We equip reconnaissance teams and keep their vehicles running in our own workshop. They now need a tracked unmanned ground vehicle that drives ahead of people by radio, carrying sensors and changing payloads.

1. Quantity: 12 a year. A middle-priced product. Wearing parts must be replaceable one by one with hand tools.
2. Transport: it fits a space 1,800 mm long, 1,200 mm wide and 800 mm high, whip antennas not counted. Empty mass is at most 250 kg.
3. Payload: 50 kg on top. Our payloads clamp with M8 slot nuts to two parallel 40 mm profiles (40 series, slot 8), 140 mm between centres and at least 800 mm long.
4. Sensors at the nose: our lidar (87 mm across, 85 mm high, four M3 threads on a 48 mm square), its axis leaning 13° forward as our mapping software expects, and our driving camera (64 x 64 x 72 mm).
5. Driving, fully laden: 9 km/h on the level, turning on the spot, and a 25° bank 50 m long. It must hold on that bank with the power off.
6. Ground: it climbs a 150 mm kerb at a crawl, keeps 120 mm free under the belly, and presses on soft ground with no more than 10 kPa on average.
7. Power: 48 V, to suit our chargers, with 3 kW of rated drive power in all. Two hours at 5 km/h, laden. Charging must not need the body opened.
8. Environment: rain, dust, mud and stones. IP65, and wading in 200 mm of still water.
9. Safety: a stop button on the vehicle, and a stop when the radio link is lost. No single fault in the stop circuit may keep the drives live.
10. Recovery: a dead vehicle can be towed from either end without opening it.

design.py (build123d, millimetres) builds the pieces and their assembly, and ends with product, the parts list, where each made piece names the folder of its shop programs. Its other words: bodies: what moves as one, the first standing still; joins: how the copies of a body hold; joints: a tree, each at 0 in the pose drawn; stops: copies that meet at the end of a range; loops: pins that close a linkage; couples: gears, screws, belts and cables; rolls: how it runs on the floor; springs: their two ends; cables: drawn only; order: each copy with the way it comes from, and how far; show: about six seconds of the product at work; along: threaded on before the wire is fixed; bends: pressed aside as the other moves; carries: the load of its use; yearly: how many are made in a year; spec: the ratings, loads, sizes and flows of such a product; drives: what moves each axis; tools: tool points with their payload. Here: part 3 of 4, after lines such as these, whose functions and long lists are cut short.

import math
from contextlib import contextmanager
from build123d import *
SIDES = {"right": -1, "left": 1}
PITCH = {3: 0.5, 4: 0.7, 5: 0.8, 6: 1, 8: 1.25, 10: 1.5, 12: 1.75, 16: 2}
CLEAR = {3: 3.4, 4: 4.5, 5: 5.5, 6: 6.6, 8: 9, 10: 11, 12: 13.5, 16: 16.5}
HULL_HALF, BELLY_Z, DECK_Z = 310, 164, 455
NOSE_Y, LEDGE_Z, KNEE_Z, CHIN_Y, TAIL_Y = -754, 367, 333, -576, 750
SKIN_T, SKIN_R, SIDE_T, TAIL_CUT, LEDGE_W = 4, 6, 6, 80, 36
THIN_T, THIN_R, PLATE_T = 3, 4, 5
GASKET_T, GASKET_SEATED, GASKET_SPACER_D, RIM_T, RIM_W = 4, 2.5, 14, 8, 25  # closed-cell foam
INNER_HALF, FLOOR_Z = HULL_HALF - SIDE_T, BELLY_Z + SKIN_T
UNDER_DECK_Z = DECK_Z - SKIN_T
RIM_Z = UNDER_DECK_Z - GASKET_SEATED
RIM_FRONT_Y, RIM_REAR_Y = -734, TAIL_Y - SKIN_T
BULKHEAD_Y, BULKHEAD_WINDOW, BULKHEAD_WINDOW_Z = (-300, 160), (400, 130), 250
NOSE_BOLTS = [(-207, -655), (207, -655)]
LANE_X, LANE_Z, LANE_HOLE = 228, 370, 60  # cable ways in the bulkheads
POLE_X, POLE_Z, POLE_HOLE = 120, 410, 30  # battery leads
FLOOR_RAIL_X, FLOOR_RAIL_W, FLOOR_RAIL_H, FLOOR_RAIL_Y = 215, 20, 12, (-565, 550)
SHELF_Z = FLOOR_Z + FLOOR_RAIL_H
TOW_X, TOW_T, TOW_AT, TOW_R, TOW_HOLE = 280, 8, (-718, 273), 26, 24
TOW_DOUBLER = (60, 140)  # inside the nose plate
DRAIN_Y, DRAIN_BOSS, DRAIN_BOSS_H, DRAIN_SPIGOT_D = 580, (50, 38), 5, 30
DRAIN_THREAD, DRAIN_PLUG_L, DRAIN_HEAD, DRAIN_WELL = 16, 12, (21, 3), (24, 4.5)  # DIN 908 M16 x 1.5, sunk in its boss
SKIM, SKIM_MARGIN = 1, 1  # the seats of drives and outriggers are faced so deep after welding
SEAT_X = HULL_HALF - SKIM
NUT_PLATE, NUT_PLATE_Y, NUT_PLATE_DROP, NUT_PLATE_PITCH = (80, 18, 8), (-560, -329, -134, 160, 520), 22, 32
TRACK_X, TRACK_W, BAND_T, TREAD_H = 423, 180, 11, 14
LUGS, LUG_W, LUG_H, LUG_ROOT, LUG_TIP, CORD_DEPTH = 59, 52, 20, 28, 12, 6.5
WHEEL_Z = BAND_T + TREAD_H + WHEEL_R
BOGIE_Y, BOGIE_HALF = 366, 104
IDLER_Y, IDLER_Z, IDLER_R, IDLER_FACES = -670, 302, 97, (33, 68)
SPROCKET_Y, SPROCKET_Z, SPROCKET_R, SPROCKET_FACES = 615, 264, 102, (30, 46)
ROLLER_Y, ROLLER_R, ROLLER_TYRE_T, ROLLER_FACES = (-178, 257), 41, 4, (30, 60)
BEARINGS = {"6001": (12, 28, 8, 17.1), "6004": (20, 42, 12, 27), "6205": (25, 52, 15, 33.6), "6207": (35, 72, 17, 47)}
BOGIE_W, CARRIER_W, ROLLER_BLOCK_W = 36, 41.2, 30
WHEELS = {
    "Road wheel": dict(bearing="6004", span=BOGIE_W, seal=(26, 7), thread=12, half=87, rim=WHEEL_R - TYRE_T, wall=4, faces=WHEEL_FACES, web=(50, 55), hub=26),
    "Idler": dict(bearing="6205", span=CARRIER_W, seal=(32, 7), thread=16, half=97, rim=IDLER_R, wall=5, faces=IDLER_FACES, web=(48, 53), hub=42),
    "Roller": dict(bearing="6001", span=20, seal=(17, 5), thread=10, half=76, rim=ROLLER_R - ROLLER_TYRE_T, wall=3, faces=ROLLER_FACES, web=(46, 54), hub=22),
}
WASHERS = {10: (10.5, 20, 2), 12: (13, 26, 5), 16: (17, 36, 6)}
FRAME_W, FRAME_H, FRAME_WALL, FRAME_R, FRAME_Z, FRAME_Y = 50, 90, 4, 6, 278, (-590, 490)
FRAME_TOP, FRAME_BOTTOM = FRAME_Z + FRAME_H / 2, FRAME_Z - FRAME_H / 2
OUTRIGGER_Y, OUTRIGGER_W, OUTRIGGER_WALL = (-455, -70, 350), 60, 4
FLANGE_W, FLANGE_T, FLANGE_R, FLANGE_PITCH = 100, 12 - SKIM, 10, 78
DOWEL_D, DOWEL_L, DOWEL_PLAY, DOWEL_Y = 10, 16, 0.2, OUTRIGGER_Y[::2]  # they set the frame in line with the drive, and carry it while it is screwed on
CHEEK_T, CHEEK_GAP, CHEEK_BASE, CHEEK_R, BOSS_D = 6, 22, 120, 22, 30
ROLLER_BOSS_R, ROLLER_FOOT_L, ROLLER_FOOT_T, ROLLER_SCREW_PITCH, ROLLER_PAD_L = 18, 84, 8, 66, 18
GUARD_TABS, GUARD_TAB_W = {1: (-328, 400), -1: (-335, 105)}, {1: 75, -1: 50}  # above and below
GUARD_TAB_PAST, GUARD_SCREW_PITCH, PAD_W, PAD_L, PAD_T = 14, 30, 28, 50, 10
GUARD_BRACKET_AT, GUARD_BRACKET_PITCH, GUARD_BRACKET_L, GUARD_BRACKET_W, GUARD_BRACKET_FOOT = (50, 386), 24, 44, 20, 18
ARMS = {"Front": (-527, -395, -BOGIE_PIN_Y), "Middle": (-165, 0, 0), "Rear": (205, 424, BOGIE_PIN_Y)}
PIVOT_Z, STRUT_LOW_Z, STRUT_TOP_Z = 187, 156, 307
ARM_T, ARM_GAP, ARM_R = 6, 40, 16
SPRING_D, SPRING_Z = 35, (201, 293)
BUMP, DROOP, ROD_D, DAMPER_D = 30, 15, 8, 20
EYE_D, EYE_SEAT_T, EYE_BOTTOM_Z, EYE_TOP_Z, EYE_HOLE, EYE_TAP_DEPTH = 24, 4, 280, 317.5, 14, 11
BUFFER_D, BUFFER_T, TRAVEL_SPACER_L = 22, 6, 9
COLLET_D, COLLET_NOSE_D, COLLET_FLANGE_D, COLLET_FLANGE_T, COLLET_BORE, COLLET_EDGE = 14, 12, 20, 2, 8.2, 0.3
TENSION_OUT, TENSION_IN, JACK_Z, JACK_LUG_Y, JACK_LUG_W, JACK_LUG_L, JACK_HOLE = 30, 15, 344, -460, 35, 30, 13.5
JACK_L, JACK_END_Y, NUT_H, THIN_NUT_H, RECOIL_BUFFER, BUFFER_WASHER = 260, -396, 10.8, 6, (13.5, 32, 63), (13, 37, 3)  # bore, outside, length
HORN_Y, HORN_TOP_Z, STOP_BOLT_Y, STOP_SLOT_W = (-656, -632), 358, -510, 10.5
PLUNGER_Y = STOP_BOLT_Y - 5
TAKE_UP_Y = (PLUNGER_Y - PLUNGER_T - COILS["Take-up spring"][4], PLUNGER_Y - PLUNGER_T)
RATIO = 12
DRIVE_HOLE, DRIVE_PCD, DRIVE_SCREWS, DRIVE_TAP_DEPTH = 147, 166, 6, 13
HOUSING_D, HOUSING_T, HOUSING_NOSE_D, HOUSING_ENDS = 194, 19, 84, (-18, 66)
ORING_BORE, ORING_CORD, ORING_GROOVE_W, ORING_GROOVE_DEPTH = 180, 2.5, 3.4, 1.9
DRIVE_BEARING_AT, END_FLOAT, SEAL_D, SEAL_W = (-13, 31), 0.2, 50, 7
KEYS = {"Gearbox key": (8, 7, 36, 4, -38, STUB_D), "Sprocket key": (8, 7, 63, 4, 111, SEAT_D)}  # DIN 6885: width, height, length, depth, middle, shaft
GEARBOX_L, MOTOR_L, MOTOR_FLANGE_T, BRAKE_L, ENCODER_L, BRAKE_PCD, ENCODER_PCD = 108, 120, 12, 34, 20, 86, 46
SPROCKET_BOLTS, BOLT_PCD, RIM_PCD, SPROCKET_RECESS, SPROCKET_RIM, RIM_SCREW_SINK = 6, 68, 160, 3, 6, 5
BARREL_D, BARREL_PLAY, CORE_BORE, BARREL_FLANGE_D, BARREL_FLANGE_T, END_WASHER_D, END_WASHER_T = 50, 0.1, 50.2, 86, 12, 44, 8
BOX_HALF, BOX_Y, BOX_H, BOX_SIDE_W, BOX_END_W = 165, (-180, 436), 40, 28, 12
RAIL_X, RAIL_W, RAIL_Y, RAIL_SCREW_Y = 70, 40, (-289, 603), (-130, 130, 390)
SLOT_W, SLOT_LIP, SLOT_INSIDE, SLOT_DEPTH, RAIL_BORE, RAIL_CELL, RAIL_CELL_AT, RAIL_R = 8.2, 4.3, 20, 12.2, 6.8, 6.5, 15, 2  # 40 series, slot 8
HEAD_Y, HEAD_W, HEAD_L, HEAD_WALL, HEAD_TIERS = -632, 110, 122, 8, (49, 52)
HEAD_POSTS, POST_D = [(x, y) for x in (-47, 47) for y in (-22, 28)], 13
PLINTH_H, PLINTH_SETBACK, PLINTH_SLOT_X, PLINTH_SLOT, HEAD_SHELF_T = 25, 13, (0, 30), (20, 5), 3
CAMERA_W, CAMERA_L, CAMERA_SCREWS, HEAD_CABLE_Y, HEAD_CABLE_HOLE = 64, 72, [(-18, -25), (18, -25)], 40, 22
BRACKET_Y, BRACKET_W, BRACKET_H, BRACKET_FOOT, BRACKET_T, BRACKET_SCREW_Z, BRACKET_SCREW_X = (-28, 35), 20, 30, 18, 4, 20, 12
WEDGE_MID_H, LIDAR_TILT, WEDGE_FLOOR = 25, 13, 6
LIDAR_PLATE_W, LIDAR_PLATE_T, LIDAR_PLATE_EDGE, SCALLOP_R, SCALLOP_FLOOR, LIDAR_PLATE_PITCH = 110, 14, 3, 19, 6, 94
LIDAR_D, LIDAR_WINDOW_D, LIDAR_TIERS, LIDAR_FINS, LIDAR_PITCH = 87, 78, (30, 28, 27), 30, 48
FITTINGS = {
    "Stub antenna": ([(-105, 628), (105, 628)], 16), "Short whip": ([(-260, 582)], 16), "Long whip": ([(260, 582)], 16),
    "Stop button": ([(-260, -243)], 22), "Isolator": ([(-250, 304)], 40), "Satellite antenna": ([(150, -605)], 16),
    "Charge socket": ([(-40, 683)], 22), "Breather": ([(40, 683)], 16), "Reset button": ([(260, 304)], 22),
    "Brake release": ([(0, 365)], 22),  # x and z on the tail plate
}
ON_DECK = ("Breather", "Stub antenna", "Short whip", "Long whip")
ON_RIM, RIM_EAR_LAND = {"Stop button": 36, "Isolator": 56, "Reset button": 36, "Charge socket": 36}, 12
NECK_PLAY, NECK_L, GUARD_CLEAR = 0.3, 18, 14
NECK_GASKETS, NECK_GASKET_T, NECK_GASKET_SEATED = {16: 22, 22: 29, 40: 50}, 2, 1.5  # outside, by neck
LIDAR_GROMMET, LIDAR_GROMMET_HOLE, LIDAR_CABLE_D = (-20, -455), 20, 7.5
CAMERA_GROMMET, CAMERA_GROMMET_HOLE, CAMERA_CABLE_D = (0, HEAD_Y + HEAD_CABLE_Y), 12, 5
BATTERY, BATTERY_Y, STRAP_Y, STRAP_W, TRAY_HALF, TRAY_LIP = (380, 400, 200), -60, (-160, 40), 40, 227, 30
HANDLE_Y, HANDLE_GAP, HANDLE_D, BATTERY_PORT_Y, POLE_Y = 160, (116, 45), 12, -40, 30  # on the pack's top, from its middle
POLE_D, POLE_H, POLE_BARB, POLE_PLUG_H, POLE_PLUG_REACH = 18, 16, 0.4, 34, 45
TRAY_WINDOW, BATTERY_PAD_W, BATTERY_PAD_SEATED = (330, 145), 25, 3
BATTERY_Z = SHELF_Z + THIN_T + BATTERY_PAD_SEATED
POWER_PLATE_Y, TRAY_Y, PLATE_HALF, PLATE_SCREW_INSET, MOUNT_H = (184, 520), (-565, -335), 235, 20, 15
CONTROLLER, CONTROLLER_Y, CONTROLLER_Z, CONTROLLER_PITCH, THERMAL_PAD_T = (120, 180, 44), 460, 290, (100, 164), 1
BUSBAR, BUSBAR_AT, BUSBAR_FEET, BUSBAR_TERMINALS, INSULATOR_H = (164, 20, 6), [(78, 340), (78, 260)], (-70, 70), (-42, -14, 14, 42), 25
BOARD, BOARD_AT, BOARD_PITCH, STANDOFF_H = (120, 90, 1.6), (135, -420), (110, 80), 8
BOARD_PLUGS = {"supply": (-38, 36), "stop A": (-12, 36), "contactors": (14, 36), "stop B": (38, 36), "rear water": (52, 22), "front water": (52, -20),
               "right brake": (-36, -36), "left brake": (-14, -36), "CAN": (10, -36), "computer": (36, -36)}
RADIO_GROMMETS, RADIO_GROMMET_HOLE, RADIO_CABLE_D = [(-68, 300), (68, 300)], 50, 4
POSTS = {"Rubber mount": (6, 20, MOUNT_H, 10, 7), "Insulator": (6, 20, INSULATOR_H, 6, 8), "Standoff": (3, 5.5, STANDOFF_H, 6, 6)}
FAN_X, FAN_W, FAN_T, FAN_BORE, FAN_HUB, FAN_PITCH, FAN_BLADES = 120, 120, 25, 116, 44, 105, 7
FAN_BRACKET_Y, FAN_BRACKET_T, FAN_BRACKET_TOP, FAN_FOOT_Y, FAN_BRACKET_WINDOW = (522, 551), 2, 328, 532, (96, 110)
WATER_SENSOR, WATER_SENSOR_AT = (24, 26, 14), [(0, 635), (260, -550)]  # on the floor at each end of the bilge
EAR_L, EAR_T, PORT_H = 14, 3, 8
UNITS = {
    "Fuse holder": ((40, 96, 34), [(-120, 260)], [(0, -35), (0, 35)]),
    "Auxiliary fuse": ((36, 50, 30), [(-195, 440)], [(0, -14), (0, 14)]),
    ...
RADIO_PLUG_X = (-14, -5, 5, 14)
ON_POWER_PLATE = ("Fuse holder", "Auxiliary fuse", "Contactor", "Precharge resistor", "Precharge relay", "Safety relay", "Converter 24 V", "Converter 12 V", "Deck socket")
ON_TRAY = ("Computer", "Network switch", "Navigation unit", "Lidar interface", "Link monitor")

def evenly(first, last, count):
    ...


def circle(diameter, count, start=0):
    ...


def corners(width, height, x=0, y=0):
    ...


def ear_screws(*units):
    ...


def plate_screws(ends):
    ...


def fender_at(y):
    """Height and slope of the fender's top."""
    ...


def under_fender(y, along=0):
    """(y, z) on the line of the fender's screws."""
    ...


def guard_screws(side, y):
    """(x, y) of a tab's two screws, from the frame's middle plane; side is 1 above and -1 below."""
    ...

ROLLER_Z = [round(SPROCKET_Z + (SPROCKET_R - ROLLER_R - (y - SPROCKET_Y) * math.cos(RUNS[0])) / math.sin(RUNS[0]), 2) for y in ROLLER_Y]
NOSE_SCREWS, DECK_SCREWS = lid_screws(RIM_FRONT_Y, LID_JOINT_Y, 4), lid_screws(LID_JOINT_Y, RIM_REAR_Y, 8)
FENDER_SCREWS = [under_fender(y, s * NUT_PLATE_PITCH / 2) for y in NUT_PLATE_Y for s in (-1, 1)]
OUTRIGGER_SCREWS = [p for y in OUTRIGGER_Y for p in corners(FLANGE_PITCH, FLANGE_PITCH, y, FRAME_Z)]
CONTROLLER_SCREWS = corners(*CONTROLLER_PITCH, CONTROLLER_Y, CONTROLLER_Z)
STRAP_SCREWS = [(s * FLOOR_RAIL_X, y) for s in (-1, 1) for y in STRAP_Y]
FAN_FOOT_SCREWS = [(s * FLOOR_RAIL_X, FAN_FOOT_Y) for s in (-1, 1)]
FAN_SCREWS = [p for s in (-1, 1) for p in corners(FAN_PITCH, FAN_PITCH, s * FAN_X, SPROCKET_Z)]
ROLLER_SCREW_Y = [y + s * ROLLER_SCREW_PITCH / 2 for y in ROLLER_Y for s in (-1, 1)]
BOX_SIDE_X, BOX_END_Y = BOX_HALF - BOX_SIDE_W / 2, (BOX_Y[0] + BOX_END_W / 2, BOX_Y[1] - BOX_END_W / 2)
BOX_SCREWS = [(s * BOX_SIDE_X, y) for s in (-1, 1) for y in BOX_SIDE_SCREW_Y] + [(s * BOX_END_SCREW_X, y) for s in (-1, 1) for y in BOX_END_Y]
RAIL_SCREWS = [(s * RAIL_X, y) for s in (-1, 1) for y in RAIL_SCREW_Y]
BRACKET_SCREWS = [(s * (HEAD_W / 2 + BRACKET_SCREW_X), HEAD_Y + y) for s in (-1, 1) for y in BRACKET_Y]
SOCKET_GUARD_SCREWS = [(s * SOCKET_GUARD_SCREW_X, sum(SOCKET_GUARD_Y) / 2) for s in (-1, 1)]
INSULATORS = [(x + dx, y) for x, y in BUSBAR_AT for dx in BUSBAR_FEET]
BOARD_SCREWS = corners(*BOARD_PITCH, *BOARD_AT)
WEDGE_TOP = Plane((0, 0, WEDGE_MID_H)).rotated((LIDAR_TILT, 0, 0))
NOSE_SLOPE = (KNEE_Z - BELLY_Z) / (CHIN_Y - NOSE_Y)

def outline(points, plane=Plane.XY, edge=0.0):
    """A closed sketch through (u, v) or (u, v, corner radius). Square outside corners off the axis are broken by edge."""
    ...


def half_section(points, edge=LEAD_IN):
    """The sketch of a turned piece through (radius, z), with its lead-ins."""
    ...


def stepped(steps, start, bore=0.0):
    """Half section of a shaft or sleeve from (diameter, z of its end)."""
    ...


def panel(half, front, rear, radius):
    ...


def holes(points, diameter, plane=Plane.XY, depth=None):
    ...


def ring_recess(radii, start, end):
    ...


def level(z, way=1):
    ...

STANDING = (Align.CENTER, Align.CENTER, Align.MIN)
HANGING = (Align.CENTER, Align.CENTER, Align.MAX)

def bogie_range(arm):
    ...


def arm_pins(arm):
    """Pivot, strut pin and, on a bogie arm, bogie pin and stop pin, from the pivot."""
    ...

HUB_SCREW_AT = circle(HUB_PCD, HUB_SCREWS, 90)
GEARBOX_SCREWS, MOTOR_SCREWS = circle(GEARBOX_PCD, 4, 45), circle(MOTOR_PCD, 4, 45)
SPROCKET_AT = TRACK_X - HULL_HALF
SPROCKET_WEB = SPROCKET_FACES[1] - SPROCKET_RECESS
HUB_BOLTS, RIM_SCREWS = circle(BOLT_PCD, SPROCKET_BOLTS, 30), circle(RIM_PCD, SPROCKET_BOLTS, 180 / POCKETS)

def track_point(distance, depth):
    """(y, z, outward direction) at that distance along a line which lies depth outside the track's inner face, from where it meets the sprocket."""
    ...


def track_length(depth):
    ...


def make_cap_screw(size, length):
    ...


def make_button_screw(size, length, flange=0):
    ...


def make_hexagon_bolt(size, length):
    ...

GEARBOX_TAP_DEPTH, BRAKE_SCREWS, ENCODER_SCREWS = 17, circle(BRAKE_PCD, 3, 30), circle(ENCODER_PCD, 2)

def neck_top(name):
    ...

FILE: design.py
# Bought: power and control

def pole_section():
    """A shrouded pole, with the groove that its plug latches in."""
    r = POLE_D / 2
    return half_section([(0, 0), (r, 0), (r, 2), (r - POLE_BARB, 2), (r - POLE_BARB, 4), (r, 4), (r, POLE_H), (0, POLE_H)], 0)


def make_battery():
    top, (wide, high) = BATTERY[2], HANDLE_GAP
    with BuildPart() as pole:
        revolve(pole_section(), Axis.Z)
    with BuildPart() as handle:
        with BuildLine(Plane.XZ) as bow:
            half, rise = (wide + HANDLE_D) / 2, high + HANDLE_D / 2
            FilletPolyline((-half, 0), (-half, rise), (half, rise), (half, 0), radius=HANDLE_D)
        with BuildSketch(Plane((-half, 0, 0))):
            Circle(HANDLE_D / 2)
        sweep(path=bow.line)
    with BuildPart() as pack:
        Box(*BATTERY, align=STANDING)
        fillet(pack.edges(), 6)
        with Locations(*[(s * POLE_X, POLE_Y, top) for s in (-1, 1)]):
            add(pole.part)
        with Locations(*[(0, s * HANDLE_Y, top) for s in (-1, 1)]):
            add(handle.part)
        with Locations(*[(s * POLE_X, BATTERY_PORT_Y, top) for s in (-1, 1)]):
            Cylinder(7, PORT_H, align=STANDING)
    return pack.part


def make_battery_plug():
    with BuildPart() as shell:
        revolve(half_section(stepped([(POLE_D + 3, POLE_PLUG_H)], 2)), Axis.Z)
        with Locations(Plane((0, 0, POLE_Z - BATTERY_Z - BATTERY[2]), z_dir=(0, 1, 0))):
            Cylinder(7.5, POLE_PLUG_REACH, align=STANDING)
        revolve(pole_section(), Axis.Z, mode=Mode.SUBTRACT)
    return shell.part


def make_fan():
    with BuildPart() as fan:
        extrude(outline(panel(FAN_W / 2, -FAN_W / 2, FAN_W / 2, 6)), FAN_T)
        ring_recess((FAN_HUB / 2, FAN_BORE / 2), 0, FAN_T)
        with Locations((0, 0, FAN_T / 2)), PolarLocations((FAN_BORE + FAN_HUB) / 4 - 3, FAN_BLADES):
            Box((FAN_BORE - FAN_HUB) / 2, 22, 1.5, rotation=(40, 0, 0))
        for angle in (45, 135):
            Box(FAN_BORE + 4, 5, 3, rotation=(0, 0, angle), align=STANDING)
        holes(corners(FAN_PITCH, FAN_PITCH), CLEAR[4])
    return fan.part


def make_water_sensor():
    wide, long, high = WATER_SENSOR
    with BuildPart() as sensor:
        extrude(outline(panel(wide / 2, -long / 2, long / 2, 3)), high)
        Cylinder(6, high + PORT_H, align=STANDING)
    return sensor.part


CONTROLLER_PLUGS = {"plus": (-35, 5), "minus": (35, 5), "phases": (0, 35), "sensors": (-35, 40), "encoder": (35, 40), "CAN in": (-14, 62), "CAN out": (14, 62)}


def make_motor_controller():
    with BuildPart() as controller:
        extrude(outline(panel(CONTROLLER[0] / 2, -CONTROLLER[1] / 2, CONTROLLER[1] / 2, 5)), PLATE_T)
        extrude(outline(panel(CONTROLLER[0] / 2 - 2, 16 - CONTROLLER[1] / 2, CONTROLLER[1] / 2 - 16, 8)), CONTROLLER[2] - PORT_H)
        with Locations(*[(x, y, CONTROLLER[2]) for x, y in CONTROLLER_PLUGS.values()]):
            Cylinder(8, PORT_H, align=HANGING)
        holes(corners(*CONTROLLER_PITCH), CLEAR[4])
    return controller.part


def make_thermal_pad():
    with BuildPart() as pad:
        Box(*CONTROLLER[:2], THERMAL_PAD_T, align=STANDING)
        holes(corners(*CONTROLLER_PITCH), CLEAR[4])
    return pad.part


def make_unit(name):
    (wide, long, high), _, plugs = UNITS[name]
    with BuildPart() as unit:
        extrude(outline(panel(wide / 2, -long / 2, long / 2, wide / 2 - 1 if name == "Contactor" else 3)), high)
        extrude(outline(panel(min(wide / 2, 20) - 3, -long / 2 - EAR_L, long / 2 + EAR_L, 4)), EAR_T)
        if name in ("Computer", "Converter 24 V", "Converter 12 V", "Radio"):
            with Locations(*[(x, 0, high) for x in evenly(8 - wide / 2, (20 if name == "Computer" else wide / 2 - 8), int(wide / 10))]):
                Box(4, long - (60 if plugs else 20), 6, align=HANGING, mode=Mode.SUBTRACT)
        for x, y in plugs:
            with Locations((x, y, high)):
                Cylinder(6, PORT_H, align=STANDING)
        if name == "Radio":
            with Locations(*[Plane((x, long / 2, high - 9), z_dir=(0, 1, 0)) for x in RADIO_PLUG_X]):
                Cylinder(4, 2, align=STANDING)
        holes([(0, s * (long + EAR_L) / 2) for s in (-1, 1)], CLEAR[4])
    return unit.part


def make_post(name):
    size, diameter, high, stud, depth = POSTS[name]
    with BuildPart() as post:
        revolve(half_section(stepped([(size, 0), (diameter, high)], -stud), 0), Axis.Z)
        holes([(0, 0)], size, level(high), depth)
    return post.part


LUG_REACH, LUG_HEIGHT, LUG_T = 16, 22, 2
CABLE_LUGS = {"Cable lug": (25, 12, 14), "Controller lug": (16, 10, 11), "Converter lug": (2.5, 6, 3)}  # conductor in mm2, barrel, grams
BUSBAR_LUGS = [("Cable lug", "Controller lug", "Controller lug", "Cable lug"), ("Converter lug", "Controller lug", "Controller lug", "Cable lug")]  # plus, minus


def make_cable_lug(name):
    with BuildPart() as lug:
        with BuildSketch():
            with Locations((0, LUG_REACH / 2)):
                SlotCenterToCenter(LUG_REACH, 14, rotation=90)
        extrude(amount=LUG_T)
        with Locations((0, LUG_REACH)):
            Cylinder(CABLE_LUGS[name][1] / 2, LUG_HEIGHT, align=STANDING)
        holes([(0, 0)], CLEAR[6])
    return lug.part


# Layout: where each copy stands, what it moves with, and when it goes in

UP, DOWN, RIGHTWARD, LEFTWARD, FORWARD, REARWARD = (0, 0, 1), (0, 0, -1), (1, 0, 0), (-1, 0, 0), (0, -1, 0), (0, 1, 0)
PLACES, BODIES, OPEN_GROUPS = {}, {"hull": []}, [[]]
JOINS, JOINTS, STOPS, LOOPS, COUPLES, SPRINGS, BENDS, DRIVES, ROLLING = [], [], [], [], [], [], [], [], []

# Screws: standard, thread, length. Those without a locknut go in with medium threadlocker.
# Locknuts: M10 20 N m, M12 40 N m and M16 80 N m on the axles, 12 N m on the strut bolts; the stop bolts' are only run up, as the carriers must slide.
# The thin nuts on the tension screws are jammed with 40 N m.
# Sprockets: end screws 20 N m; hub bolts 10 N m and rim screws 6 N m, as they tighten on thin sleeves.
SCREWS = {
    "Lid screw": ("ISO7380", 6, 16), "Nose bolt": ("ISO4762", 8, 16), "Fender screw": ("ISO7380", 6, 16), "Controller screw": ("ISO7380", 4, 20),
    "Guard screw": ("ISO7380", 6, 10), "Lug screw": ("ISO7380", 6, 8), "Post screw": ("ISO4762", 6, 12), "Radio screw": ("ISO4762", 4, 12),
    "Outrigger screw": ("ISO4762", 8, 16), "Pin screw": ("flanged", 8, 12), "Hub screw": ("ISO7380", 5, 16), "Strut bolt": ("ISO4762", 8, 65),
    "Stop bolt": ("ISO4017", 10, 65), "Fan screw": ("ISO4762", 4, 35),
    "Housing screw": ("ISO4762", 8, 16), "Gearbox screw": ("ISO4762", 8, 50), "Motor screw": ("ISO4762", 8, 25), "Brake screw": ("ISO4762", 5, 40),
    "Encoder screw": ("ISO4762", 3, 25), "Hub bolt": ("ISO4017", 8, 70), "Rim screw": ("ISO4762", 6, 80), "End screw": ("ISO4017", 10, 25),
    "Payload housing screw": ("ISO7380", 5, 55), "Rail screw": ("ISO7380", 8, 16), "Socket guard screw": ("ISO7380", 5, 12),
    "Head screw": ("ISO4762", 4, 65), "Unit screw": ("ISO4762", 4, 8), "Bracket screw": ("ISO7380", 4, 12), "Lidar plate screw": ("ISO4762", 4, 12),
    "Lidar screw": ("ISO4762", 3, 20), "Board screw": ("ISO4762", 3, 6), "Plate screw": ("ISO4762", 6, 16),
}
SEALING_SCREWS = ("Lid screw", "Nose bolt", "Fender screw", "Controller screw", "Outrigger screw", "Gearbox screw")


def make_screw(name):
    standard, size, length = SCREWS[name]
    if standard == "flanged":
        return make_button_screw(size, length, 17)
    return {"ISO4762": make_cap_screw, "ISO7380": make_button_screw, "ISO4017": make_hexagon_bolt}[standard](size, length)


def across(x, y, z, way=1):
    """A place whose z runs across the vehicle and whose y points up."""
    return Plane((x, y, z), (0, way, 0), (way, 0, 0)).location


def facing(x, y, z, way):
    return Plane((x, y, z), (1, 0, 0), way).location


def axis_of(place):
    return tuple(round(v, 6) for v in Plane(place).z_dir)


def put(piece, places, body="hull"):
    names = []
    for place in places if isinstance(places, list) else [places]:
        PLACES.setdefault(piece, []).append(place)
        names.append(f"{piece}-{len(PLACES[piece])}")
    BODIES.setdefault(body, []).extend(names)
    return names


def step(names, way=None, travel=0, **words):
    OPEN_GROUPS[-1].append({"put": list(names), **({"from": list(way), "travel": travel} if way else {}), **words})
    return names


def fit(piece, places, way=None, travel=0, body="hull"):
    return step(put(piece, places, body), way, travel)


def screw(piece, places, body="hull"):
    places = places if isinstance(places, list) else [places]
    return fit(piece, places, axis_of(places[0]), SCREWS[piece][2] + 10, body)


def fit_in_hull(piece, places, *moves):
    """Comes down through the open hatch and then by the moves, which are listed from its place outward."""
    return step(put(piece, places), path=[*map(list, moves), [0, 0, DECK_Z - BELLY_Z]])

@contextmanager
def group(name, way=None, travel=0, **words):
    OPEN_GROUPS.append([])
    yield
    steps = OPEN_GROUPS.pop()
    OPEN_GROUPS[-1].append({"group": name, "steps": steps})
    step(["@" + name], way, travel, **words)


def join(names, others, how):
    JOINS.extend([a, b, how] for a in names for b in others)


def joint(name, kind, on, at, axis=RIGHTWARD, **words):
    JOINTS.append({"name": name, "type": kind, "on": on, "moves": name, "at": list(at), "axis": list(axis), **words})


def copies(piece, shape):
    return [place * shape for place in PLACES[piece]]


def fit_bearing(bearing, place, way, fixed, turning, seat, travel=30):
    outer = put(f"Bearing {bearing} outer ring", place, fixed)
    inner = put(f"Bearing {bearing} inner ring", place, turning)
    step(outer + inner, way, travel)
    if seat:
        join(outer, seat, "press")
    return outer, inner


def fit_wheel_bearings(kind, x, y, z, fixed, wheel, seat):
    bearing, half = WHEELS[kind]["bearing"], WHEELS[kind]["span"] / 2
    floor = half - BEARINGS[bearing][2]
    fit_bearing(bearing, across(x - floor, y, z, -1), LEFTWARD, fixed, wheel, seat)
    fit(f"{kind} spacer", across(x, y, z), RIGHTWARD, 45, wheel)
    fit_bearing(bearing, across(x + floor, y, z), RIGHTWARD, fixed, wheel, seat)
    for s in (-1, 1):
        join(fit(f"{kind} seal", across(x + s * half, y, z, s), (s, 0, 0), 20, fixed), seat, "press")


def fit_disc(kind, x, y, z, wheel, s):
    """A disc with its washer and locknut. Returns the copy that the track runs on."""
    w, place, way = WHEELS[kind], across(x, y, z, s), (s, 0, 0)
    if kind == "Idler":
        tread = fit("Idler disc", place, way, 120, wheel)
    else:
        with group(f"{wheel} {'outer' if s * x > 0 else 'inner'} disc", way, 120):
            rim, tread = fit(f"{kind} disc", place, body=wheel), fit(f"{kind} tyre", place, way, 45, wheel)
        join(tread, rim, "glue")
    fit(f"{kind} washer", place * Pos(0, 0, w["faces"][1]), way, 60, wheel)
    fit(f"Locknut M{w['thread']}", place * Pos(0, 0, w["faces"][1] + WASHERS[w["thread"]][2]), way, 60, wheel)
    return tread


def fit_axle(kind, x, y, z, fixed, wheel):
    """An axle with its inner disc. Returns the copy that the track runs on."""
    s = math.copysign(1, x)
    fit(f"{kind} axle", across(x, y, z), (s, 0, 0), 2 * WHEELS[kind]["half"], wheel)
    joint(wheel, "hinge", fixed, (x, y, z))
    return fit_disc(kind, x, y, z, wheel, -s)


def arm_angle(arm, shortening):
    """The arm's turn at which its strut is so much shorter."""
    pivot, strut, _ = ARMS[arm]
    low, top = Vector(strut - pivot, STRUT_LOW_Z - PIVOT_Z), Vector(strut - pivot, STRUT_TOP_Z - PIVOT_Z)

    def between(length):
        return math.degrees(math.acos((low.length ** 2 + top.length ** 2 - length ** 2) / (2 * low.length * top.length)))

    return round(between(STRUT_TOP_Z - STRUT_LOW_Z) - between(STRUT_TOP_Z - STRUT_LOW_Z - shortening), 2)


def lay_hull():
    with group("hull weldment"):  # TIG fillet welds, tight all round the skin
        floor = fit("Hull floor", Pos())
        rails = fit("Floor rail", [Pos(s * FLOOR_RAIL_X, 0, FLOOR_Z) for s in (-1, 1)], UP, 320)
        boss = fit("Drain boss", Pos(0, DRAIN_Y, BELLY_Z), DOWN, 30)
        eyes = fit("Towing eye", [across(s * TOW_X, 0, 0) for s in (-1, 1)], FORWARD, 110)
        slope = facing(0, NOSE_Y, KNEE_Z, (0, NOSE_SLOPE, 1))
        doublers = fit_in_hull("Eye doubler", [slope * Pos(s * (INNER_HALF - TOW_DOUBLER[0] / 2), SKIN_R + TOW_DOUBLER[1] / 2, SKIN_T) for s in (-1, 1)], (0, 60, 0))
        sides = fit("Right hull side", across(-HULL_HALF, 0, 0), LEFTWARD, 30) + fit("Hull side", across(INNER_HALF, 0, 0), RIGHTWARD, 30)
        walls = [fit(name, facing(0, y + SKIN_T / 2, 0, FORWARD), UP, 320)[0] for name, y in zip(("Bulkhead", "Rear bulkhead"), BULKHEAD_Y)]
        walls += fit("Front wall", facing(0, RIM_FRONT_Y + SKIN_T, 0, FORWARD), UP, 120)
        rim = fit("Rim", Pos(0, 0, RIM_Z - RIM_T), UP, 30)
    join(floor, rails + boss + eyes + doublers + sides + walls + rim, "weld")
    join(sides, walls + rim, "weld")
    join(rim, [walls[0], walls[2]], "weld")
    for (side, s), plate, doubler in zip(SIDES.items(), sides, doublers):
        join([plate], [doubler], "weld")
        join(fit("Dowel", [across(s * INNER_HALF, y, FRAME_Z, s) for y in DOWEL_Y], (s, 0, 0), 20), [plate], "press")  # with retaining compound, which seals them
        fit(f"{side.capitalize()} fender", Pos(), (s, 0, 0), 40)
        fit("Nut plate", [across(s * (HULL_HALF + THIN_T), *under_fender(y), s) * Rot(0, 0, s * math.degrees(fender_at(y)[1])) for y in NUT_PLATE_Y], (s, 0, 0), 220)
        screws = [across(s * INNER_HALF, y, z, -s) for y, z in FENDER_SCREWS]
        fit_in_hull("Fender screw", screws[:4], (-s * 50, 0, 0), (0, -25, 0))
        fit_in_hull("Fender screw", screws[4:], (-s * 50, 0, 0))
        screw("Controller screw", [across(s * HULL_HALF, y, z, s) for y, z in CONTROLLER_SCREWS])  # they stand inside as studs
    for y, wall in zip(BULKHEAD_Y, walls):
        join(fit("Large grommet", [facing(s * LANE_X, y - SKIN_T / 2, LANE_Z, REARWARD) for s in (-1, 1)], REARWARD, 25), [wall], "snap")
    join(fit("Small grommet", [facing(s * POLE_X, BULKHEAD_Y[1] - SKIN_T / 2, POLE_Z, REARWARD) for s in (-1, 1)], REARWARD, 25), [walls[1]], "snap")
    seat = facing(0, DRAIN_Y, BELLY_Z - DRAIN_BOSS_H + DRAIN_WELL[1], DOWN)
    fit(f"Neck gasket {DRAIN_THREAD}", seat, DOWN, 20)
    fit("Drain plug", seat * Pos(0, 0, NECK_GASKET_SEATED), DOWN, 30)
    join(fit("Water sensor", [Pos(x, y, FLOOR_Z) for x, y in WATER_SENSOR_AT], UP, 300), floor, "glue")


def drive_place(s, offset=0):
    return across(s * (HULL_HALF + offset), SPROCKET_Y, SPROCKET_Z, s)


MOTOR_AT = HOUSING_ENDS[0] - GEARBOX_L
BRAKE_AT, ENCODER_AT = MOTOR_AT - MOTOR_L, MOTOR_AT - MOTOR_L - BRAKE_L


def sprocket_turn(s):
    """Turns the sprocket so that its pockets stand at the track's lugs."""
    angle = math.degrees(track_point(2 * track_length(CORD_DEPTH) / LUGS, CORD_DEPTH)[2])
    return Rot(0, 0, angle if s > 0 else 180 - angle)


def fit_key(name, s, body):
    *_, deep, middle, diameter = KEYS[name]
    place = drive_place(s) * sprocket_turn(s) * Plane((diameter / 2 - deep, 0, middle), (0, 0, 1), (1, 0, 0)).location
    return fit(name, place, axis_of(place), 20, body)


def lay_drive(side, s):
    sprocket, rotor, outward, inward, turn = f"{side} sprocket", f"{side} rotor", (s, 0, 0), (-s, 0, 0), sprocket_turn(s)

    def bolts(points, offset, flip=False):
        return [drive_place(s, offset) * Pos(x, y) * Rot(180 * flip, 0, 0) for x, y in points]

    with group(f"{side} drive", outward, 380):
        housing = fit("Drive housing", drive_place(s))
        with group(f"{side} drive shaft", inward, 190):
            shaft = fit("Drive shaft", drive_place(s) * turn, body=sprocket)
            join(fit_bearing("6207", drive_place(s, DRIVE_BEARING_AT[0]), inward, "hull", sprocket, None, 75)[1], shaft, "press")
            fit("Bearing sleeve", drive_place(s), outward, 160)
            join(fit_bearing("6207", drive_place(s, DRIVE_BEARING_AT[1]), outward, "hull", sprocket, None, 135)[1], shaft, "press")
            join(fit_key("Gearbox key", s, sprocket), shaft, "press")
        for k in (2, 1):
            join(fit("Shaft seal", drive_place(s, HOUSING_ENDS[1] - k * SEAL_W), outward, 120), housing, "press")
        face = drive_place(s, HOUSING_ENDS[0])
        case, output, sun = put("Gearbox case", face), put("Gearbox output", face * turn, sprocket), put("Gearbox input", face, rotor)
        step(case + output + sun, inward, 60)
        screw("Gearbox screw", bolts(GEARBOX_SCREWS, HOUSING_T))
        with group(f"{side} motor", inward, 55):  # the shaft's free front end stands on the anvil, so that no bearing takes the press's force
            stator, armature = put("Motor stator", drive_place(s, MOTOR_AT)), put("Motor rotor", drive_place(s, MOTOR_AT), rotor)
            step(stator + armature)
            lining = put("Brake disc", drive_place(s, BRAKE_AT - 11.8), rotor)
            step(put("Brake magnet", drive_place(s, BRAKE_AT)) + lining, inward, 65)
            screw("Brake screw", bolts(BRAKE_SCREWS, ENCODER_AT, True))
            code_wheel = put("Encoder wheel", drive_place(s, ENCODER_AT - 13), rotor)
            step(put("Encoder case", drive_place(s, ENCODER_AT)) + code_wheel, inward, 30)
            join(lining + code_wheel, armature, "press")
            screw("Encoder screw", bolts(ENCODER_SCREWS, ENCODER_AT - ENCODER_L, True))
        join(sun, armature, "clamp")  # the gearbox's own clamp hub, tightened through a plug in its adapter
        screw("Motor screw", bolts(MOTOR_SCREWS, MOTOR_AT - MOTOR_FLANGE_T, True))
        fit("Flange O-ring", drive_place(s, ORING_GROOVE_DEPTH - SKIM - ORING_CORD / 2), inward, 320)
        join(fit_key("Sprocket key", s, sprocket), shaft, "press")
    flange_screws = bolts(circle(DRIVE_PCD, DRIVE_SCREWS), -SIDE_T, True)
    fit_in_hull("Housing screw", flange_screws[:4], (-s * 50, 0, 0))
    fit_in_hull("Housing screw", flange_screws[4:], (-s * 50, 0, 0), (0, -130, 0))
    middle = drive_place(s, SPROCKET_AT) * turn
    with group(f"{side} sprocket wheel", outward, 110):
        fit("Sprocket hub", middle, body=sprocket)
        fit("Inner sprocket disc", middle * Rot(180, 0, 0), inward, 30, sprocket)
        core = fit("Sprocket core", middle, outward, 90, sprocket)
        fit("Hub sleeve", [middle * Pos(x, y, BARREL_FLANGE_T - SPROCKET_FACES[0]) for x, y in HUB_BOLTS], outward, 70, sprocket)
        fit("Rim sleeve", [middle * Pos(x, y, -SPROCKET_FACES[0]) for x, y in RIM_SCREWS], outward, 80, sprocket)
    joint(sprocket, "hinge", "hull", (s * TRACK_X, SPROCKET_Y, SPROCKET_Z))
    joint(rotor, "hinge", "hull", (s * (HULL_HALF + MOTOR_AT), SPROCKET_Y, SPROCKET_Z))
    COUPLES.append({"follows": rotor, "drive": sprocket, "ratio": RATIO, "between": sun + output, "unit": True})
    DRIVES.append({"joint": sprocket, "by": stator + armature, "rated": 54, "peak": 160, "speed": 1500, "brake": True})
    return core


def close_sprocket(side, s):
    sprocket, middle = f"{side} sprocket", drive_place(s, SPROCKET_AT) * sprocket_turn(s)
    fit("Outer sprocket disc", middle, (s, 0, 0), 100, sprocket)
    screw("Hub bolt", [middle * Pos(x, y, SPROCKET_WEB) for x, y in HUB_BOLTS], sprocket)
    screw("Rim screw", [middle * Pos(x, y, SPROCKET_WEB - RIM_SCREW_SINK) for x, y in RIM_SCREWS], sprocket)
    fit("End washer", middle * Pos(0, 0, SPROCKET_WEB), (s, 0, 0), 80, sprocket)
    screw("End screw", middle * Pos(0, 0, SPROCKET_WEB + END_WASHER_T), sprocket)


def fit_bushes(x, y, z, body, seat):
    for s in (-1, 1):
        join(fit("Bush", across(x + s * BOGIE_W / 2, y, z, s), (s, 0, 0), 30, body), seat, "press")
        fit("Dust ring", across(x + s * (BOGIE_W + ARM_GAP) / 4, y, z, s), (s, 0, 0), 20, body)


def lay_strut(name, arm, x):
    y, damper, rod = ARMS[arm][1], f"{name} damper", f"{name} rod"
    spacer_l = TRAVEL_SPACER_L * (arm != "Middle")
    with group(f"{name} strut", DOWN, 130):
        body, piston = put("Damper body", Pos(x, y, STRUT_LOW_Z), damper), put("Damper rod", Pos(x, y, STRUT_LOW_Z), rod)
        step(body + piston)
        buffer = fit("Buffer", Pos(x, y, EYE_BOTTOM_Z - spacer_l - BUFFER_T), UP, 45, rod)
        if spacer_l:
            fit("Travel spacer", Pos(x, y, EYE_BOTTOM_Z - spacer_l), UP, 35, rod)
        spring = fit("Spring" if arm == "Middle" else "Bogie spring", Pos(x, y, SPRING_Z[0]), UP, 105)
        with group(f"{name} strut eye", UP, 25):  # locked on the rod with high-strength threadlocker
            eye = fit("Strut eye", Pos(x, y, STRUT_TOP_Z), body=rod)
            race = put("Strut bearing outer ring", across(x, y, STRUT_TOP_Z), rod)
            step(race + put("Strut bearing inner ring", across(x, y, STRUT_TOP_Z)), RIGHTWARD, 25)
    join(buffer, piston, "press")
    join(race, eye, "press")  # against the shoulder, with retaining compound
    for s in (-1, 1):
        fit("Strut sleeve", across(x + s * FRAME_W / 2, y, STRUT_TOP_Z, s), (s, 0, 0), 35)
    s, grip = math.copysign(1, x), FRAME_W / 2 + COLLET_FLANGE_T
    screw("Strut bolt", across(x + s * grip, y, STRUT_TOP_Z, s))
    fit("Locknut M8", across(x - s * grip, y, STRUT_TOP_Z, -s), (-s, 0, 0), 20)
    bump, droop = arm_angle(arm, BUMP - spacer_l), arm_angle(arm, -DROOP)
    joint(f"{name} arm", "hinge", "hull", (x, ARMS[arm][0], PIVOT_Z), range=[droop, bump], holds_by="load")
    joint(damper, "hinge", f"{name} arm", (x, y, STRUT_LOW_Z))
    joint(rod, "slide", damper, (x, y, SPRING_Z[1]), UP, range=[spacer_l - BUMP, DROOP])
    LOOPS.append({"between": [rod, "hull"], "at": [x, y, STRUT_TOP_Z], "axis": list(RIGHTWARD)})
    SPRINGS.append({"copy": spring[0], "from": [damper, [x, y, SPRING_Z[0]]], "to": [rod, [x, y, SPRING_Z[1]]]})
    STOPS.extend([{"joint": f"{name} arm", "at": bump, "between": buffer + body}, {"joint": f"{name} arm", "at": droop, "between": piston + body}])
    return bump


def lay_arm(side, arm, x, boss):
    """Strut, plates, pins and the bogie or hub of one arm. Returns its wheel stations."""
    name, (pivot, _, end) = f"{side} {arm.lower()}", ARMS[arm]
    body, pins = f"{name} arm", [(pivot + y, PIVOT_Z + z) for y, z in arm_pins(arm)]
    fit_bushes(x, pivot, PIVOT_Z, "hull", boss)
    bump = lay_strut(name, arm, x)

    def plate(s):
        fit(f"{arm} arm plate", across(x + s * (ARM_GAP + ARM_T) / 2, pivot, PIVOT_Z), (s, 0, 0), 30, body)

    with group(f"{name} inner plate", LEFTWARD, 70):
        plate(-1)
        pin_copies = fit("Arm pin", [across(x, y, z) for y, z in pins], RIGHTWARD, 20, body)
        screw("Pin screw", [across(x - ARM_GAP / 2 - ARM_T, y, z, -1) for y, z in pins], body)
    if arm == "Middle":
        stations = [(end, body, f"{side} wheel 3")]
        with group(f"{name} hub", RIGHTWARD, 70):
            fit_wheel_bearings("Road wheel", x, end, WHEEL_Z, body, stations[0][2], fit("Wheel hub", across(x, end, WHEEL_Z), body=body))
    else:
        bogie, first, way = f"{name} bogie", 1 if arm == "Front" else 4, math.copysign(1, end)
        stations = [(way * BOGIE_Y + k * BOGIE_HALF, bogie, f"{side} wheel {first + (k > 0)}") for k in (-1, 1)]
        with group(f"{bogie} beam", RIGHTWARD, 70):
            beam = fit("Bogie", across(x, end, WHEEL_Z, way), body=bogie)
            fit_bushes(x, end, WHEEL_Z, bogie, beam)
            for y, _, wheel in stations:
                fit_wheel_bearings("Road wheel", x, y, WHEEL_Z, bogie, wheel, beam)
        ends = bogie_range(arm)
        joint(bogie, "hinge", body, (x, end, WHEEL_Z), range=ends, holds_by="load", after={body: bump})  # it rocks at any height of its arm, and the track follows
        STOPS.extend({"joint": bogie, "at": at, "between": beam + pin_copies[3:]} for at in ends)
    plate(1)
    screw("Pin screw", [across(x + ARM_GAP / 2 + ARM_T, y, z) for y, z in pins], body)
    if arm == "Middle":
        for s in (-1, 1):
            screw("Hub screw", [across(x + s * (ARM_GAP / 2 + ARM_T), end + y, WHEEL_Z + z, s) for y, z in HUB_SCREW_AT], body)
    return stations


def lay_tensioner(side, s, x, lug):
    carrier, adjuster, jam, idler = f"{side} tensioner", f"{side} tension screw", f"{side} jam nut", f"{side} idler"
    buffer_y = JACK_LUG_Y - JACK_LUG_L - RECOIL_BUFFER[2]
    nut_y = buffer_y - BUFFER_WASHER[2] - NUT_H

    def on_screw(piece, y, body):
        return fit(piece, facing(x, y, JACK_Z, REARWARD), REARWARD, JACK_END_Y - y + 5, body)

    with group(f"{side} idler carrier", FORWARD, 210):
        block = fit("Idler carrier", across(x, IDLER_Y, IDLER_Z), body=carrier)
        fit_wheel_bearings("Idler", x, IDLER_Y, IDLER_Z, carrier, idler, block)
        fit("Tension screw", facing(x, JACK_END_Y, JACK_Z, REARWARD), REARWARD, JACK_L, carrier)
        on_screw("Thin nut M12", HORN_Y[1], carrier)
        nuts = on_screw("Thin nut M12", nut_y - THIN_NUT_H, jam) + on_screw("Tension nut", nut_y, adjuster)
        plate, buffer = on_screw("Buffer washer", nut_y + NUT_H, adjuster), on_screw("Recoil buffer", buffer_y, "hull")
        spring = fit("Take-up spring", facing(x, TAKE_UP_Y[1], FRAME_Z, FORWARD), REARWARD, 240)
        fit("Spring plunger", facing(x, PLUNGER_Y, FRAME_Z, FORWARD), REARWARD, 150)
    stop = screw("Stop bolt", across(x + s * FRAME_W / 2, STOP_BOLT_Y, FRAME_Z, s))
    fit("Locknut M10", across(x - s * FRAME_W / 2, STOP_BOLT_Y, FRAME_Z, -s), (-s, 0, 0), 25)
    keeper = on_screw("Locknut M12", JACK_LUG_Y + TENSION_OUT, carrier)
    turns = [round(360 * travel / PITCH[12]) for travel in (-TENSION_IN, TENSION_OUT)]
    joint(carrier, "slide", "hull", (x, IDLER_Y, FRAME_Z), REARWARD, range=[-TENSION_OUT, TENSION_IN], holds_by="load")
    joint(jam, "screw", carrier, (x, nut_y, JACK_Z), REARWARD, pitch=PITCH[12], range=[turns[0], 0])
    joint(adjuster, "screw", carrier, (x, nut_y, JACK_Z), REARWARD, pitch=PITCH[12], range=turns, after={jam: turns[0], carrier: -TENSION_OUT}, holds_by=nuts)
    STOPS.extend([{"joint": carrier, "at": -TENSION_OUT, "between": keeper + lug}, {"joint": carrier, "at": TENSION_IN, "between": block + stop}])
    SPRINGS.append({"copy": spring[0], "from": ["hull", [x, TAKE_UP_Y[1], FRAME_Z]], "to": [carrier, [x, TAKE_UP_Y[0], FRAME_Z]]})
    BENDS.append(buffer + plate)
    join(buffer, lug, "glue")
    return {idler: fit_axle("Idler", x, IDLER_Y, IDLER_Z, carrier, idler)}


def lay_running_gear(side, s, sprocket_core):
    x, outward, inward = s * TRACK_X, (s, 0, 0), (-s, 0, 0)
    with group(f"{side} running gear", outward, 260):
        with group(f"{side} frame weldment"):  # TIG fillet welds
            frame, bosses = fit("Track frame", Pos(x, 0, 0)), {}
            for arm, (pivot, _, _) in ARMS.items():
                with group(f"{side} {arm.lower()} bracket", DOWN, 30):
                    bosses[arm] = fit("Pivot boss", across(x, pivot, PIVOT_Z))
                    cheeks = [fit("Pivot cheek", across(x + k * (CHEEK_GAP + CHEEK_T) / 2, pivot, PIVOT_Z), (k, 0, 0), 20)[0] for k in (-1, 1)]
                join(cheeks, frame + bosses[arm], "weld")
            join(fit("Guard pad", Pos(x, GUARD_TABS[1][0], FRAME_TOP), UP, 20), frame, "weld")
            bracket = Pos(x + s * GUARD_BRACKET_AT[0], GUARD_BRACKET_AT[1], FRAME_TOP + PAD_T) * Rot(0, 0, 90 - 90 * s)
            join(fit("Guard bracket", bracket, outward, 20), frame, "weld")
            join(fit("Guard pad", [Pos(x, y, FRAME_BOTTOM - PAD_T) for y in GUARD_TABS[-1]], DOWN, 80), frame, "weld")
            join(fit("Roller pad", [Pos(x, y, FRAME_TOP) for y in ROLLER_SCREW_Y], UP, 20), frame, "weld")
            lug = fit("Jack lug", facing(x, JACK_LUG_Y, JACK_Z, FORWARD), UP, 20)
            tubes = fit("Outrigger", [across(s * (SEAT_X + FLANGE_T), y, FRAME_Z, s) for y in OUTRIGGER_Y], inward, 20)
            join(lug + tubes, frame, "weld")
            for tube, flange in zip(tubes, fit("Outrigger flange", [across(s * SEAT_X, y, FRAME_Z, s) for y in OUTRIGGER_Y], inward, 20)):
                join([tube], [flange], "weld")
        stations = [station for arm in ARMS for station in lay_arm(side, arm, x, bosses[arm])]
        treads = lay_tensioner(side, s, x, lug)
        for end, y, z in zip(("Front", "Rear"), ROLLER_Y, ROLLER_Z):
            roller = f"{side} {end.lower()} roller"
            with group(f"{roller} block", UP, 40):
                fit_wheel_bearings("Roller", x, y, z, "hull", roller, fit(f"{end} roller block", across(x, y, z)))
            screw("Plate screw", [Pos(x, y + k * ROLLER_SCREW_PITCH / 2, FRAME_TOP + PAD_T + ROLLER_FOOT_T) for k in (-1, 1)])
            treads[roller] = fit_axle("Roller", x, y, z, "hull", roller) + fit_disc("Roller", x, y, z, roller, s)
        treads.update({wheel: fit_axle("Road wheel", x, y, WHEEL_Z, fixed, wheel) for y, fixed, wheel in stations})
        fit(f"{side.capitalize()} guard", Pos(x, 0, FRAME_Z), outward, 140)
        for k, tabs in GUARD_TABS.items():
            z = FRAME_Z + k * (FRAME_H / 2 + PAD_T + THIN_T)
            screw("Guard screw", [facing(x + s * out, y, z, (0, 0, k)) for tab in tabs for out, y in guard_screws(k, tab)])
    for row in (OUTRIGGER_SCREWS[0::2], OUTRIGGER_SCREWS[1::2]):
        fit_in_hull("Outrigger screw", [across(s * INNER_HALF, y, z, -s) for y, z in row], (-s * 115, 0, 0))
    track = fit("Track", Pos(x, 0, 0), outward, 220)  # from the side, with the idler drawn in and the top run lifted over the rollers
    close_sprocket(side, s)
    treads[f"{side} idler"] += fit_disc("Idler", x, IDLER_Y, IDLER_Z, f"{side} idler", s)
    for y, _, wheel in stations:
        treads[wheel] += fit_disc("Road wheel", x, y, WHEEL_Z, wheel, s)
    for wheel, pair in treads.items():
        right, left = pair[::s]
        tread = right if wheel.endswith(("front roller", "wheel 2")) else left
        if wheel == f"{side} wheel 3":
            ROLLING.append([wheel, tread])
        COUPLES.append({"follows": wheel, "drive": f"{side} sprocket", "between": [tread] + sprocket_core, "belt": track[0]})


POWER_PLATE_TOP, TRAY_TOP = SHELF_Z + SIDE_T, SHELF_Z + MOUNT_H + SIDE_T
BUSBAR_TOP, BOARD_TOP = POWER_PLATE_TOP + INSULATOR_H + BUSBAR[2], TRAY_TOP + STANDOFF_H + BOARD[2]


def fit_units(names, z, screws="Unit screw"):
    for name in names:
        fit(name, [Pos(x, y, z) for x, y in UNITS[name][1]], UP, 90)
    screw(screws, [Pos(x, y, z + EAR_T) for x, y in ear_screws(*names)])


def controller_place(s, offset=THERMAL_PAD_T):
    return across(s * (INNER_HALF - offset), CONTROLLER_Y, CONTROLLER_Z, -s)


def fan_place(x, z=SPROCKET_Z):
    return facing(x, FAN_BRACKET_Y[1] - FAN_BRACKET_T, z, FORWARD)


def lay_electrics():
    for s in SIDES.values():
        fit_in_hull("Thermal pad", controller_place(s, 0), (-s * 40, 0, 0))
        fit_in_hull("Motor controller", controller_place(s), (-s * 40, 0, 0))
        fit_in_hull("Locknut M4", [controller_place(s) * Pos(x, y, PLATE_T) for x, y in corners(*CONTROLLER_PITCH)], (-s * 55, 0, 0))
    with group("fan wall", UP, 300):  # the fans blow across motors and gearboxes; the air cools on floor, tail and deck, and comes back over the bracket
        fit("Fan bracket", Pos())
        fit("Fan", [fan_place(s * FAN_X) for s in SIDES.values()], FORWARD, 40)
        screw("Fan screw", [fan_place(x, z) * Pos(0, 0, FAN_T) for x, z in FAN_SCREWS])
        fit("Locknut M4", [facing(x, FAN_BRACKET_Y[1], z, REARWARD) for x, z in FAN_SCREWS], REARWARD, 20)
    screw("Post screw", [Pos(x, y, SHELF_Z + FAN_BRACKET_T) for x, y in FAN_FOOT_SCREWS])
    with group("power plate", UP, 300):
        fit("Power plate", Pos(0, 0, SHELF_Z))
        fit_units(ON_POWER_PLATE, POWER_PLATE_TOP)
        fit("Insulator", [Pos(x, y, POWER_PLATE_TOP) for x, y in INSULATORS], UP, 80)
        fit("Busbar", [Pos(x, y, BUSBAR_TOP - BUSBAR[2]) for x, y in BUSBAR_AT], UP, 60)
        screw("Post screw", [Pos(x, y, BUSBAR_TOP) for x, y in INSULATORS])
        terminals = [(x + dx, y) for x, y in BUSBAR_AT for dx in BUSBAR_TERMINALS]
        step([put(name, Pos(x, y, BUSBAR_TOP))[0] for name, (x, y) in zip(sum(BUSBAR_LUGS, ()), terminals)], UP, 60)
        screw("Lug screw", [Pos(x, y, BUSBAR_TOP + LUG_T) for x, y in terminals])
    screw("Plate screw", [Pos(x, y, POWER_PLATE_TOP) for x, y in plate_screws(POWER_PLATE_Y)])
    fit("Rubber mount", [Pos(x, y, SHELF_Z) for x, y in plate_screws(TRAY_Y)], UP, 290)
    with group("electronics tray", UP, 280):
        fit("Electronics tray", Pos(0, 0, TRAY_TOP - SIDE_T))
        fit_units(ON_TRAY, TRAY_TOP)
        fit("Standoff", [Pos(x, y, TRAY_TOP) for x, y in BOARD_SCREWS], UP, 80)
        fit("Control board", Pos(*BOARD_AT, TRAY_TOP + STANDOFF_H), UP, 70)
        screw("Board screw", [Pos(x, y, BOARD_TOP) for x, y in BOARD_SCREWS])
    screw("Post screw", [Pos(x, y, TRAY_TOP) for x, y in plate_screws(TRAY_Y)])
    joint("stop button", "slide", "hull", (*FITTINGS["Stop button"][0][0], DECK_Z), UP, range=[-4, 0], holds_by=fit_fitting("Stop button", "Stop button cap", (90, 0, 0)))
    joint("isolator", "hinge", "hull", (*FITTINGS["Isolator"][0][0], DECK_Z), UP, range=[0, 90], holds_by=fit_fitting("Isolator", "Isolator knob", (90, 0, 0)))
    fit_fitting("Reset button", to_hatch=(-90, 0, 0))
    fit_fitting("Charge socket", to_hatch=(0, -70, 0))
    release = fit_fitting("Brake release", "Brake release handle", (0, -70, 0))
    joint("brake release", "hinge", "hull", tuple(PLACES["Brake release"][0].position), REARWARD, range=[0, 90], holds_by=release)
    tray = fit("Battery tray", Pos(0, BATTERY_Y, SHELF_Z), UP, 290)
    join(fit("Battery pad", [Pos(0, BATTERY_Y + k * (TRAY_WINDOW[1] + BATTERY_PAD_W), SHELF_Z + THIN_T) for k in (-1, 0, 1)], UP, 290), tray, "glue")
    battery = fit("Battery", Pos(0, BATTERY_Y, BATTERY_Z), UP, 290)
    fit("Battery strap", [Pos(0, y, SHELF_Z + THIN_T) for y in STRAP_Y], UP, 290)
    screw("Plate screw", [Pos(x, y, SHELF_Z + 2 * THIN_T) for x, y in STRAP_SCREWS])
    join(fit("Battery plug", [PLACES["Battery"][0] * Pos(s * POLE_X, POLE_Y, BATTERY[2]) for s in (-1, 1)], UP, 80), battery, "snap")


def fit_clinch_nuts(size, points, sheet):  # set with sealant, and held not by interference but by sheet that flows into the shank's undercut
    join(fit(f"Clinch nut M{size}", [facing(x, y, UNDER_DECK_Z, DOWN) for x, y in points], DOWN, 20), sheet, "press")


def fit_fitting(name, moving=None, to_hatch=None):
    """Gasket, fitting and nut. to_hatch leads a nut that lies inside the hull out from under the rim."""
    (spots, neck), wall = FITTINGS[name], RIM_T if name in ON_RIM else SKIN_T
    faces = [facing(x, TAIL_Y, v, REARWARD) if name == "Brake release" else Pos(x, v, DECK_Z + neck_top(name)) for x, v in spots]
    way, places = axis_of(faces[0]), [face * Pos(0, 0, NECK_GASKET_SEATED - neck_top(name)) for face in faces]
    fit(f"Neck gasket {neck}", faces, way, 70)
    names = step(put(name, places) + (put(moving, places, name.lower()) if moving else []), way, 100)
    nuts = [face * facing(0, 0, -wall, DOWN) for face in faces]
    if to_hatch:
        fit_in_hull(f"Panel nut M{neck}", nuts, [-50 * v for v in way], to_hatch)
    else:
        fit(f"Panel nut M{neck}", nuts, DOWN, 70)
    return names

def lay_deck():
    lid_z = DECK_Z + BOX_H
    with group("deck", UP, 90):
        deck = fit("Deck", Pos(0, 0, UNDER_DECK_Z))
        fit_clinch_nuts(5, BOX_SCREWS + SOCKET_GUARD_SCREWS, deck)
        fit_clinch_nuts(4, ear_screws("Radio"), deck)
        join(fit("Radio grommet", [Pos(x, y, UNDER_DECK_Z) for x, y in RADIO_GROMMETS], UP, 25), deck, "snap")
        fit_units(["Radio"], DECK_Z, "Radio screw")
        fit("Housing side", [Pos(s * BOX_SIDE_X, 0, DECK_Z + BOX_H / 2) * Rot(0, 90 - 90 * s, 0) for s in (-1, 1)], UP, 50)
        fit("Housing end", [Pos(0, y, DECK_Z + BOX_H / 2) for y in BOX_END_Y], UP, 50)
        with group("payload frame", UP, 30):
            fit("Payload rail", [facing(s * RAIL_X, RAIL_Y[0], lid_z + PLATE_T + RAIL_W / 2, REARWARD) for s in (-1, 1)])
            for y in RAIL_SCREW_Y:
                fit("Slot nut", [Pos(s * RAIL_X, y, lid_z + PLATE_T + SLOT_LIP) for s in (-1, 1)], REARWARD, RAIL_Y[1] - y + 20)
            fit("Housing lid", Pos(0, 0, lid_z), DOWN, 20)
            screw("Rail screw", [facing(x, y, lid_z, DOWN) for x, y in RAIL_SCREWS])
        screw("Payload housing screw", [Pos(x, y, lid_z + PLATE_T) for x, y in BOX_SCREWS])
        fit("Socket guard", Pos(0, 0, DECK_Z), UP, 100)
        screw("Socket guard screw", [Pos(x, y, DECK_Z + THIN_T) for x, y in SOCKET_GUARD_SCREWS])
        for name in ON_DECK:
            fit_fitting(name)
    screw("Lid screw", [Pos(x, y, DECK_Z) for x, y in DECK_SCREWS])


HEAD = Pos(0, HEAD_Y, DECK_Z)
WEDGE = HEAD * Pos(0, 0, sum(HEAD_TIERS))
LIDAR = WEDGE * WEDGE_TOP.location * Pos(0, 0, LIDAR_PLATE_T)
CAMERA = HEAD * Pos(0, -HEAD_L / 2, PLINTH_H + CAMERA_W / 2)


def lay_nose():
    tilted, window = axis_of(LIDAR), LIDAR * Pos(0, 0, LIDAR_TIERS[0])
    with group("nose", UP, 120):
        lid = fit("Nose panel", Pos())
        fit_clinch_nuts(4, BRACKET_SCREWS, lid)
        join(fit("Lidar grommet", Pos(*LIDAR_GROMMET, UNDER_DECK_Z), UP, 25), lid, "snap")
        join(fit("Camera grommet", Pos(*CAMERA_GROMMET, UNDER_DECK_Z), UP, 25), lid, "snap")
        fit_fitting("Satellite antenna")
        with group("sensor head", UP, 30):
            shell = fit("Lower head shell", HEAD)  # the knurled inserts here and in the wedge are melted in, not pressed cold
            join(fit("Insert", [HEAD * Pos(x, y, HEAD_TIERS[0]) for x, y in HEAD_POSTS], UP, 20), shell, "press")
            for s in (-1, 1):
                join(fit("Insert", [HEAD * across(s * HEAD_W / 2, y, BRACKET_SCREW_Z, s) for y in BRACKET_Y], (s, 0, 0), 20), shell, "press")
                fit("Head bracket", [HEAD * Pos(s * HEAD_W / 2, y) * Rot(0, 0, 90 - 90 * s) for y in BRACKET_Y], (s, 0, 0), 20)
                screw("Bracket screw", [HEAD * across(s * (HEAD_W / 2 + BRACKET_T), y, BRACKET_SCREW_Z, s) for y in BRACKET_Y])
            step(put("Camera body", CAMERA) + put("Camera front", CAMERA) + put("Camera lens", CAMERA), UP, 50)
            screw("Lidar plate screw", [HEAD * facing(x, y, PLINTH_H - 6, DOWN) for x, y in CAMERA_SCREWS])
            fit("Upper head shell", HEAD * Pos(0, 0, HEAD_TIERS[0]), UP, 60)
            wedge = fit("Lidar wedge", WEDGE, UP, 20)
            feet = corners(LIDAR_PLATE_PITCH, LIDAR_PLATE_PITCH)
            join(fit("Insert", [LIDAR * Pos(x, y, -LIDAR_PLATE_T) for x, y in feet], tilted, 35), wedge, "press")
            screw("Head screw", [WEDGE * Pos(x, y, WEDGE_FLOOR) for x, y in HEAD_POSTS])
            with group("lidar", tilted, 40):
                scanner = put("Lidar base", LIDAR) + put("Lidar rotor", window, "lidar rotor")
                step(scanner + put("Lidar optics", window, "lidar rotor") + put("Lidar window", window) + put("Lidar cap", window * Pos(0, 0, LIDAR_TIERS[1])))
                fit("Lidar plate", LIDAR * Pos(0, 0, -LIDAR_PLATE_T), [-v for v in tilted], 30)
                screw("Lidar screw", [LIDAR * facing(x, y, -LIDAR_PLATE_T, DOWN) for x, y in corners(LIDAR_PITCH, LIDAR_PITCH)])
            screw("Lidar plate screw", [LIDAR * Pos(x, y, SCALLOP_FLOOR - LIDAR_PLATE_T) for x, y in feet])
        screw("Bracket screw", [Pos(x, y, DECK_Z + BRACKET_T) for x, y in BRACKET_SCREWS])
    screw("Lid screw", [Pos(x, y, DECK_Z) for x, y in NOSE_SCREWS])
    screw("Nose bolt", [Pos(x, y, DECK_Z) for x, y in NOSE_BOLTS])
    joint("lidar rotor", "hinge", "hull", tuple(window.position), tilted)
    DRIVES.append({"joint": "lidar rotor", "by": scanner, "rated": 0.02, "peak": 0.05, "speed": 7200, "brake": False})


def lay_out():
    lay_hull()
    for side, s in SIDES.items():
        lay_running_gear(side, s, lay_drive(side, s))
    lay_electrics()
    fit("Deck gasket", Pos(0, 0, RIM_Z), UP, 20)
    fit("Gasket spacer", [Pos(x, y, RIM_Z) for x, y in NOSE_SCREWS + NOSE_BOLTS + DECK_SCREWS], UP, 20)  # the lids' screws tighten on these
    lay_deck()
    lay_nose()


# Harness. A plug is a point and the direction in which its cable leaves.

def plug(place, at=(0, 0, 0), way=UP):
    return (place * Pos(*at)).position, (place * Pos(*way)).position - place.position


def unit_plugs(name, copy=0):
    (_, _, high), _, plugs = UNITS[name]
    return [plug(PLACES[name][copy], (x, y, high + PORT_H)) for x, y in plugs]


def radio_plug(copy, number):
    """The cable leaves the radio rearward and goes down through the deck."""
    _, long, high = UNITS["Radio"][0]
    start = plug(PLACES["Radio"][copy], (RADIO_PLUG_X[number], long / 2 + 2, high - 9), REARWARD)
    return start, (start[0].X, RADIO_GROMMETS[copy][1], start[0].Z)


def board_plug(name):
    return plug(Pos(*BOARD_AT, BOARD_TOP), (*BOARD_PLUGS[name], 0))


def lug_plug(bar, terminal):
    return plug(Pos(*BUSBAR_AT[bar], BUSBAR_TOP), (BUSBAR_TERMINALS[terminal], LUG_REACH, LUG_HEIGHT))


def fitting_plug(name, copy=0, at=(0, 0, -NECK_L)):
    return plug(PLACES[name][copy], at, DOWN)


def controller_plug(s, name):
    return plug(controller_place(s), (*CONTROLLER_PLUGS[name], CONTROLLER[2]))


def drive_plug(s, offset, radius):
    return plug(drive_place(s, offset), (0, radius + PORT_H, 0), (0, 1, 0))
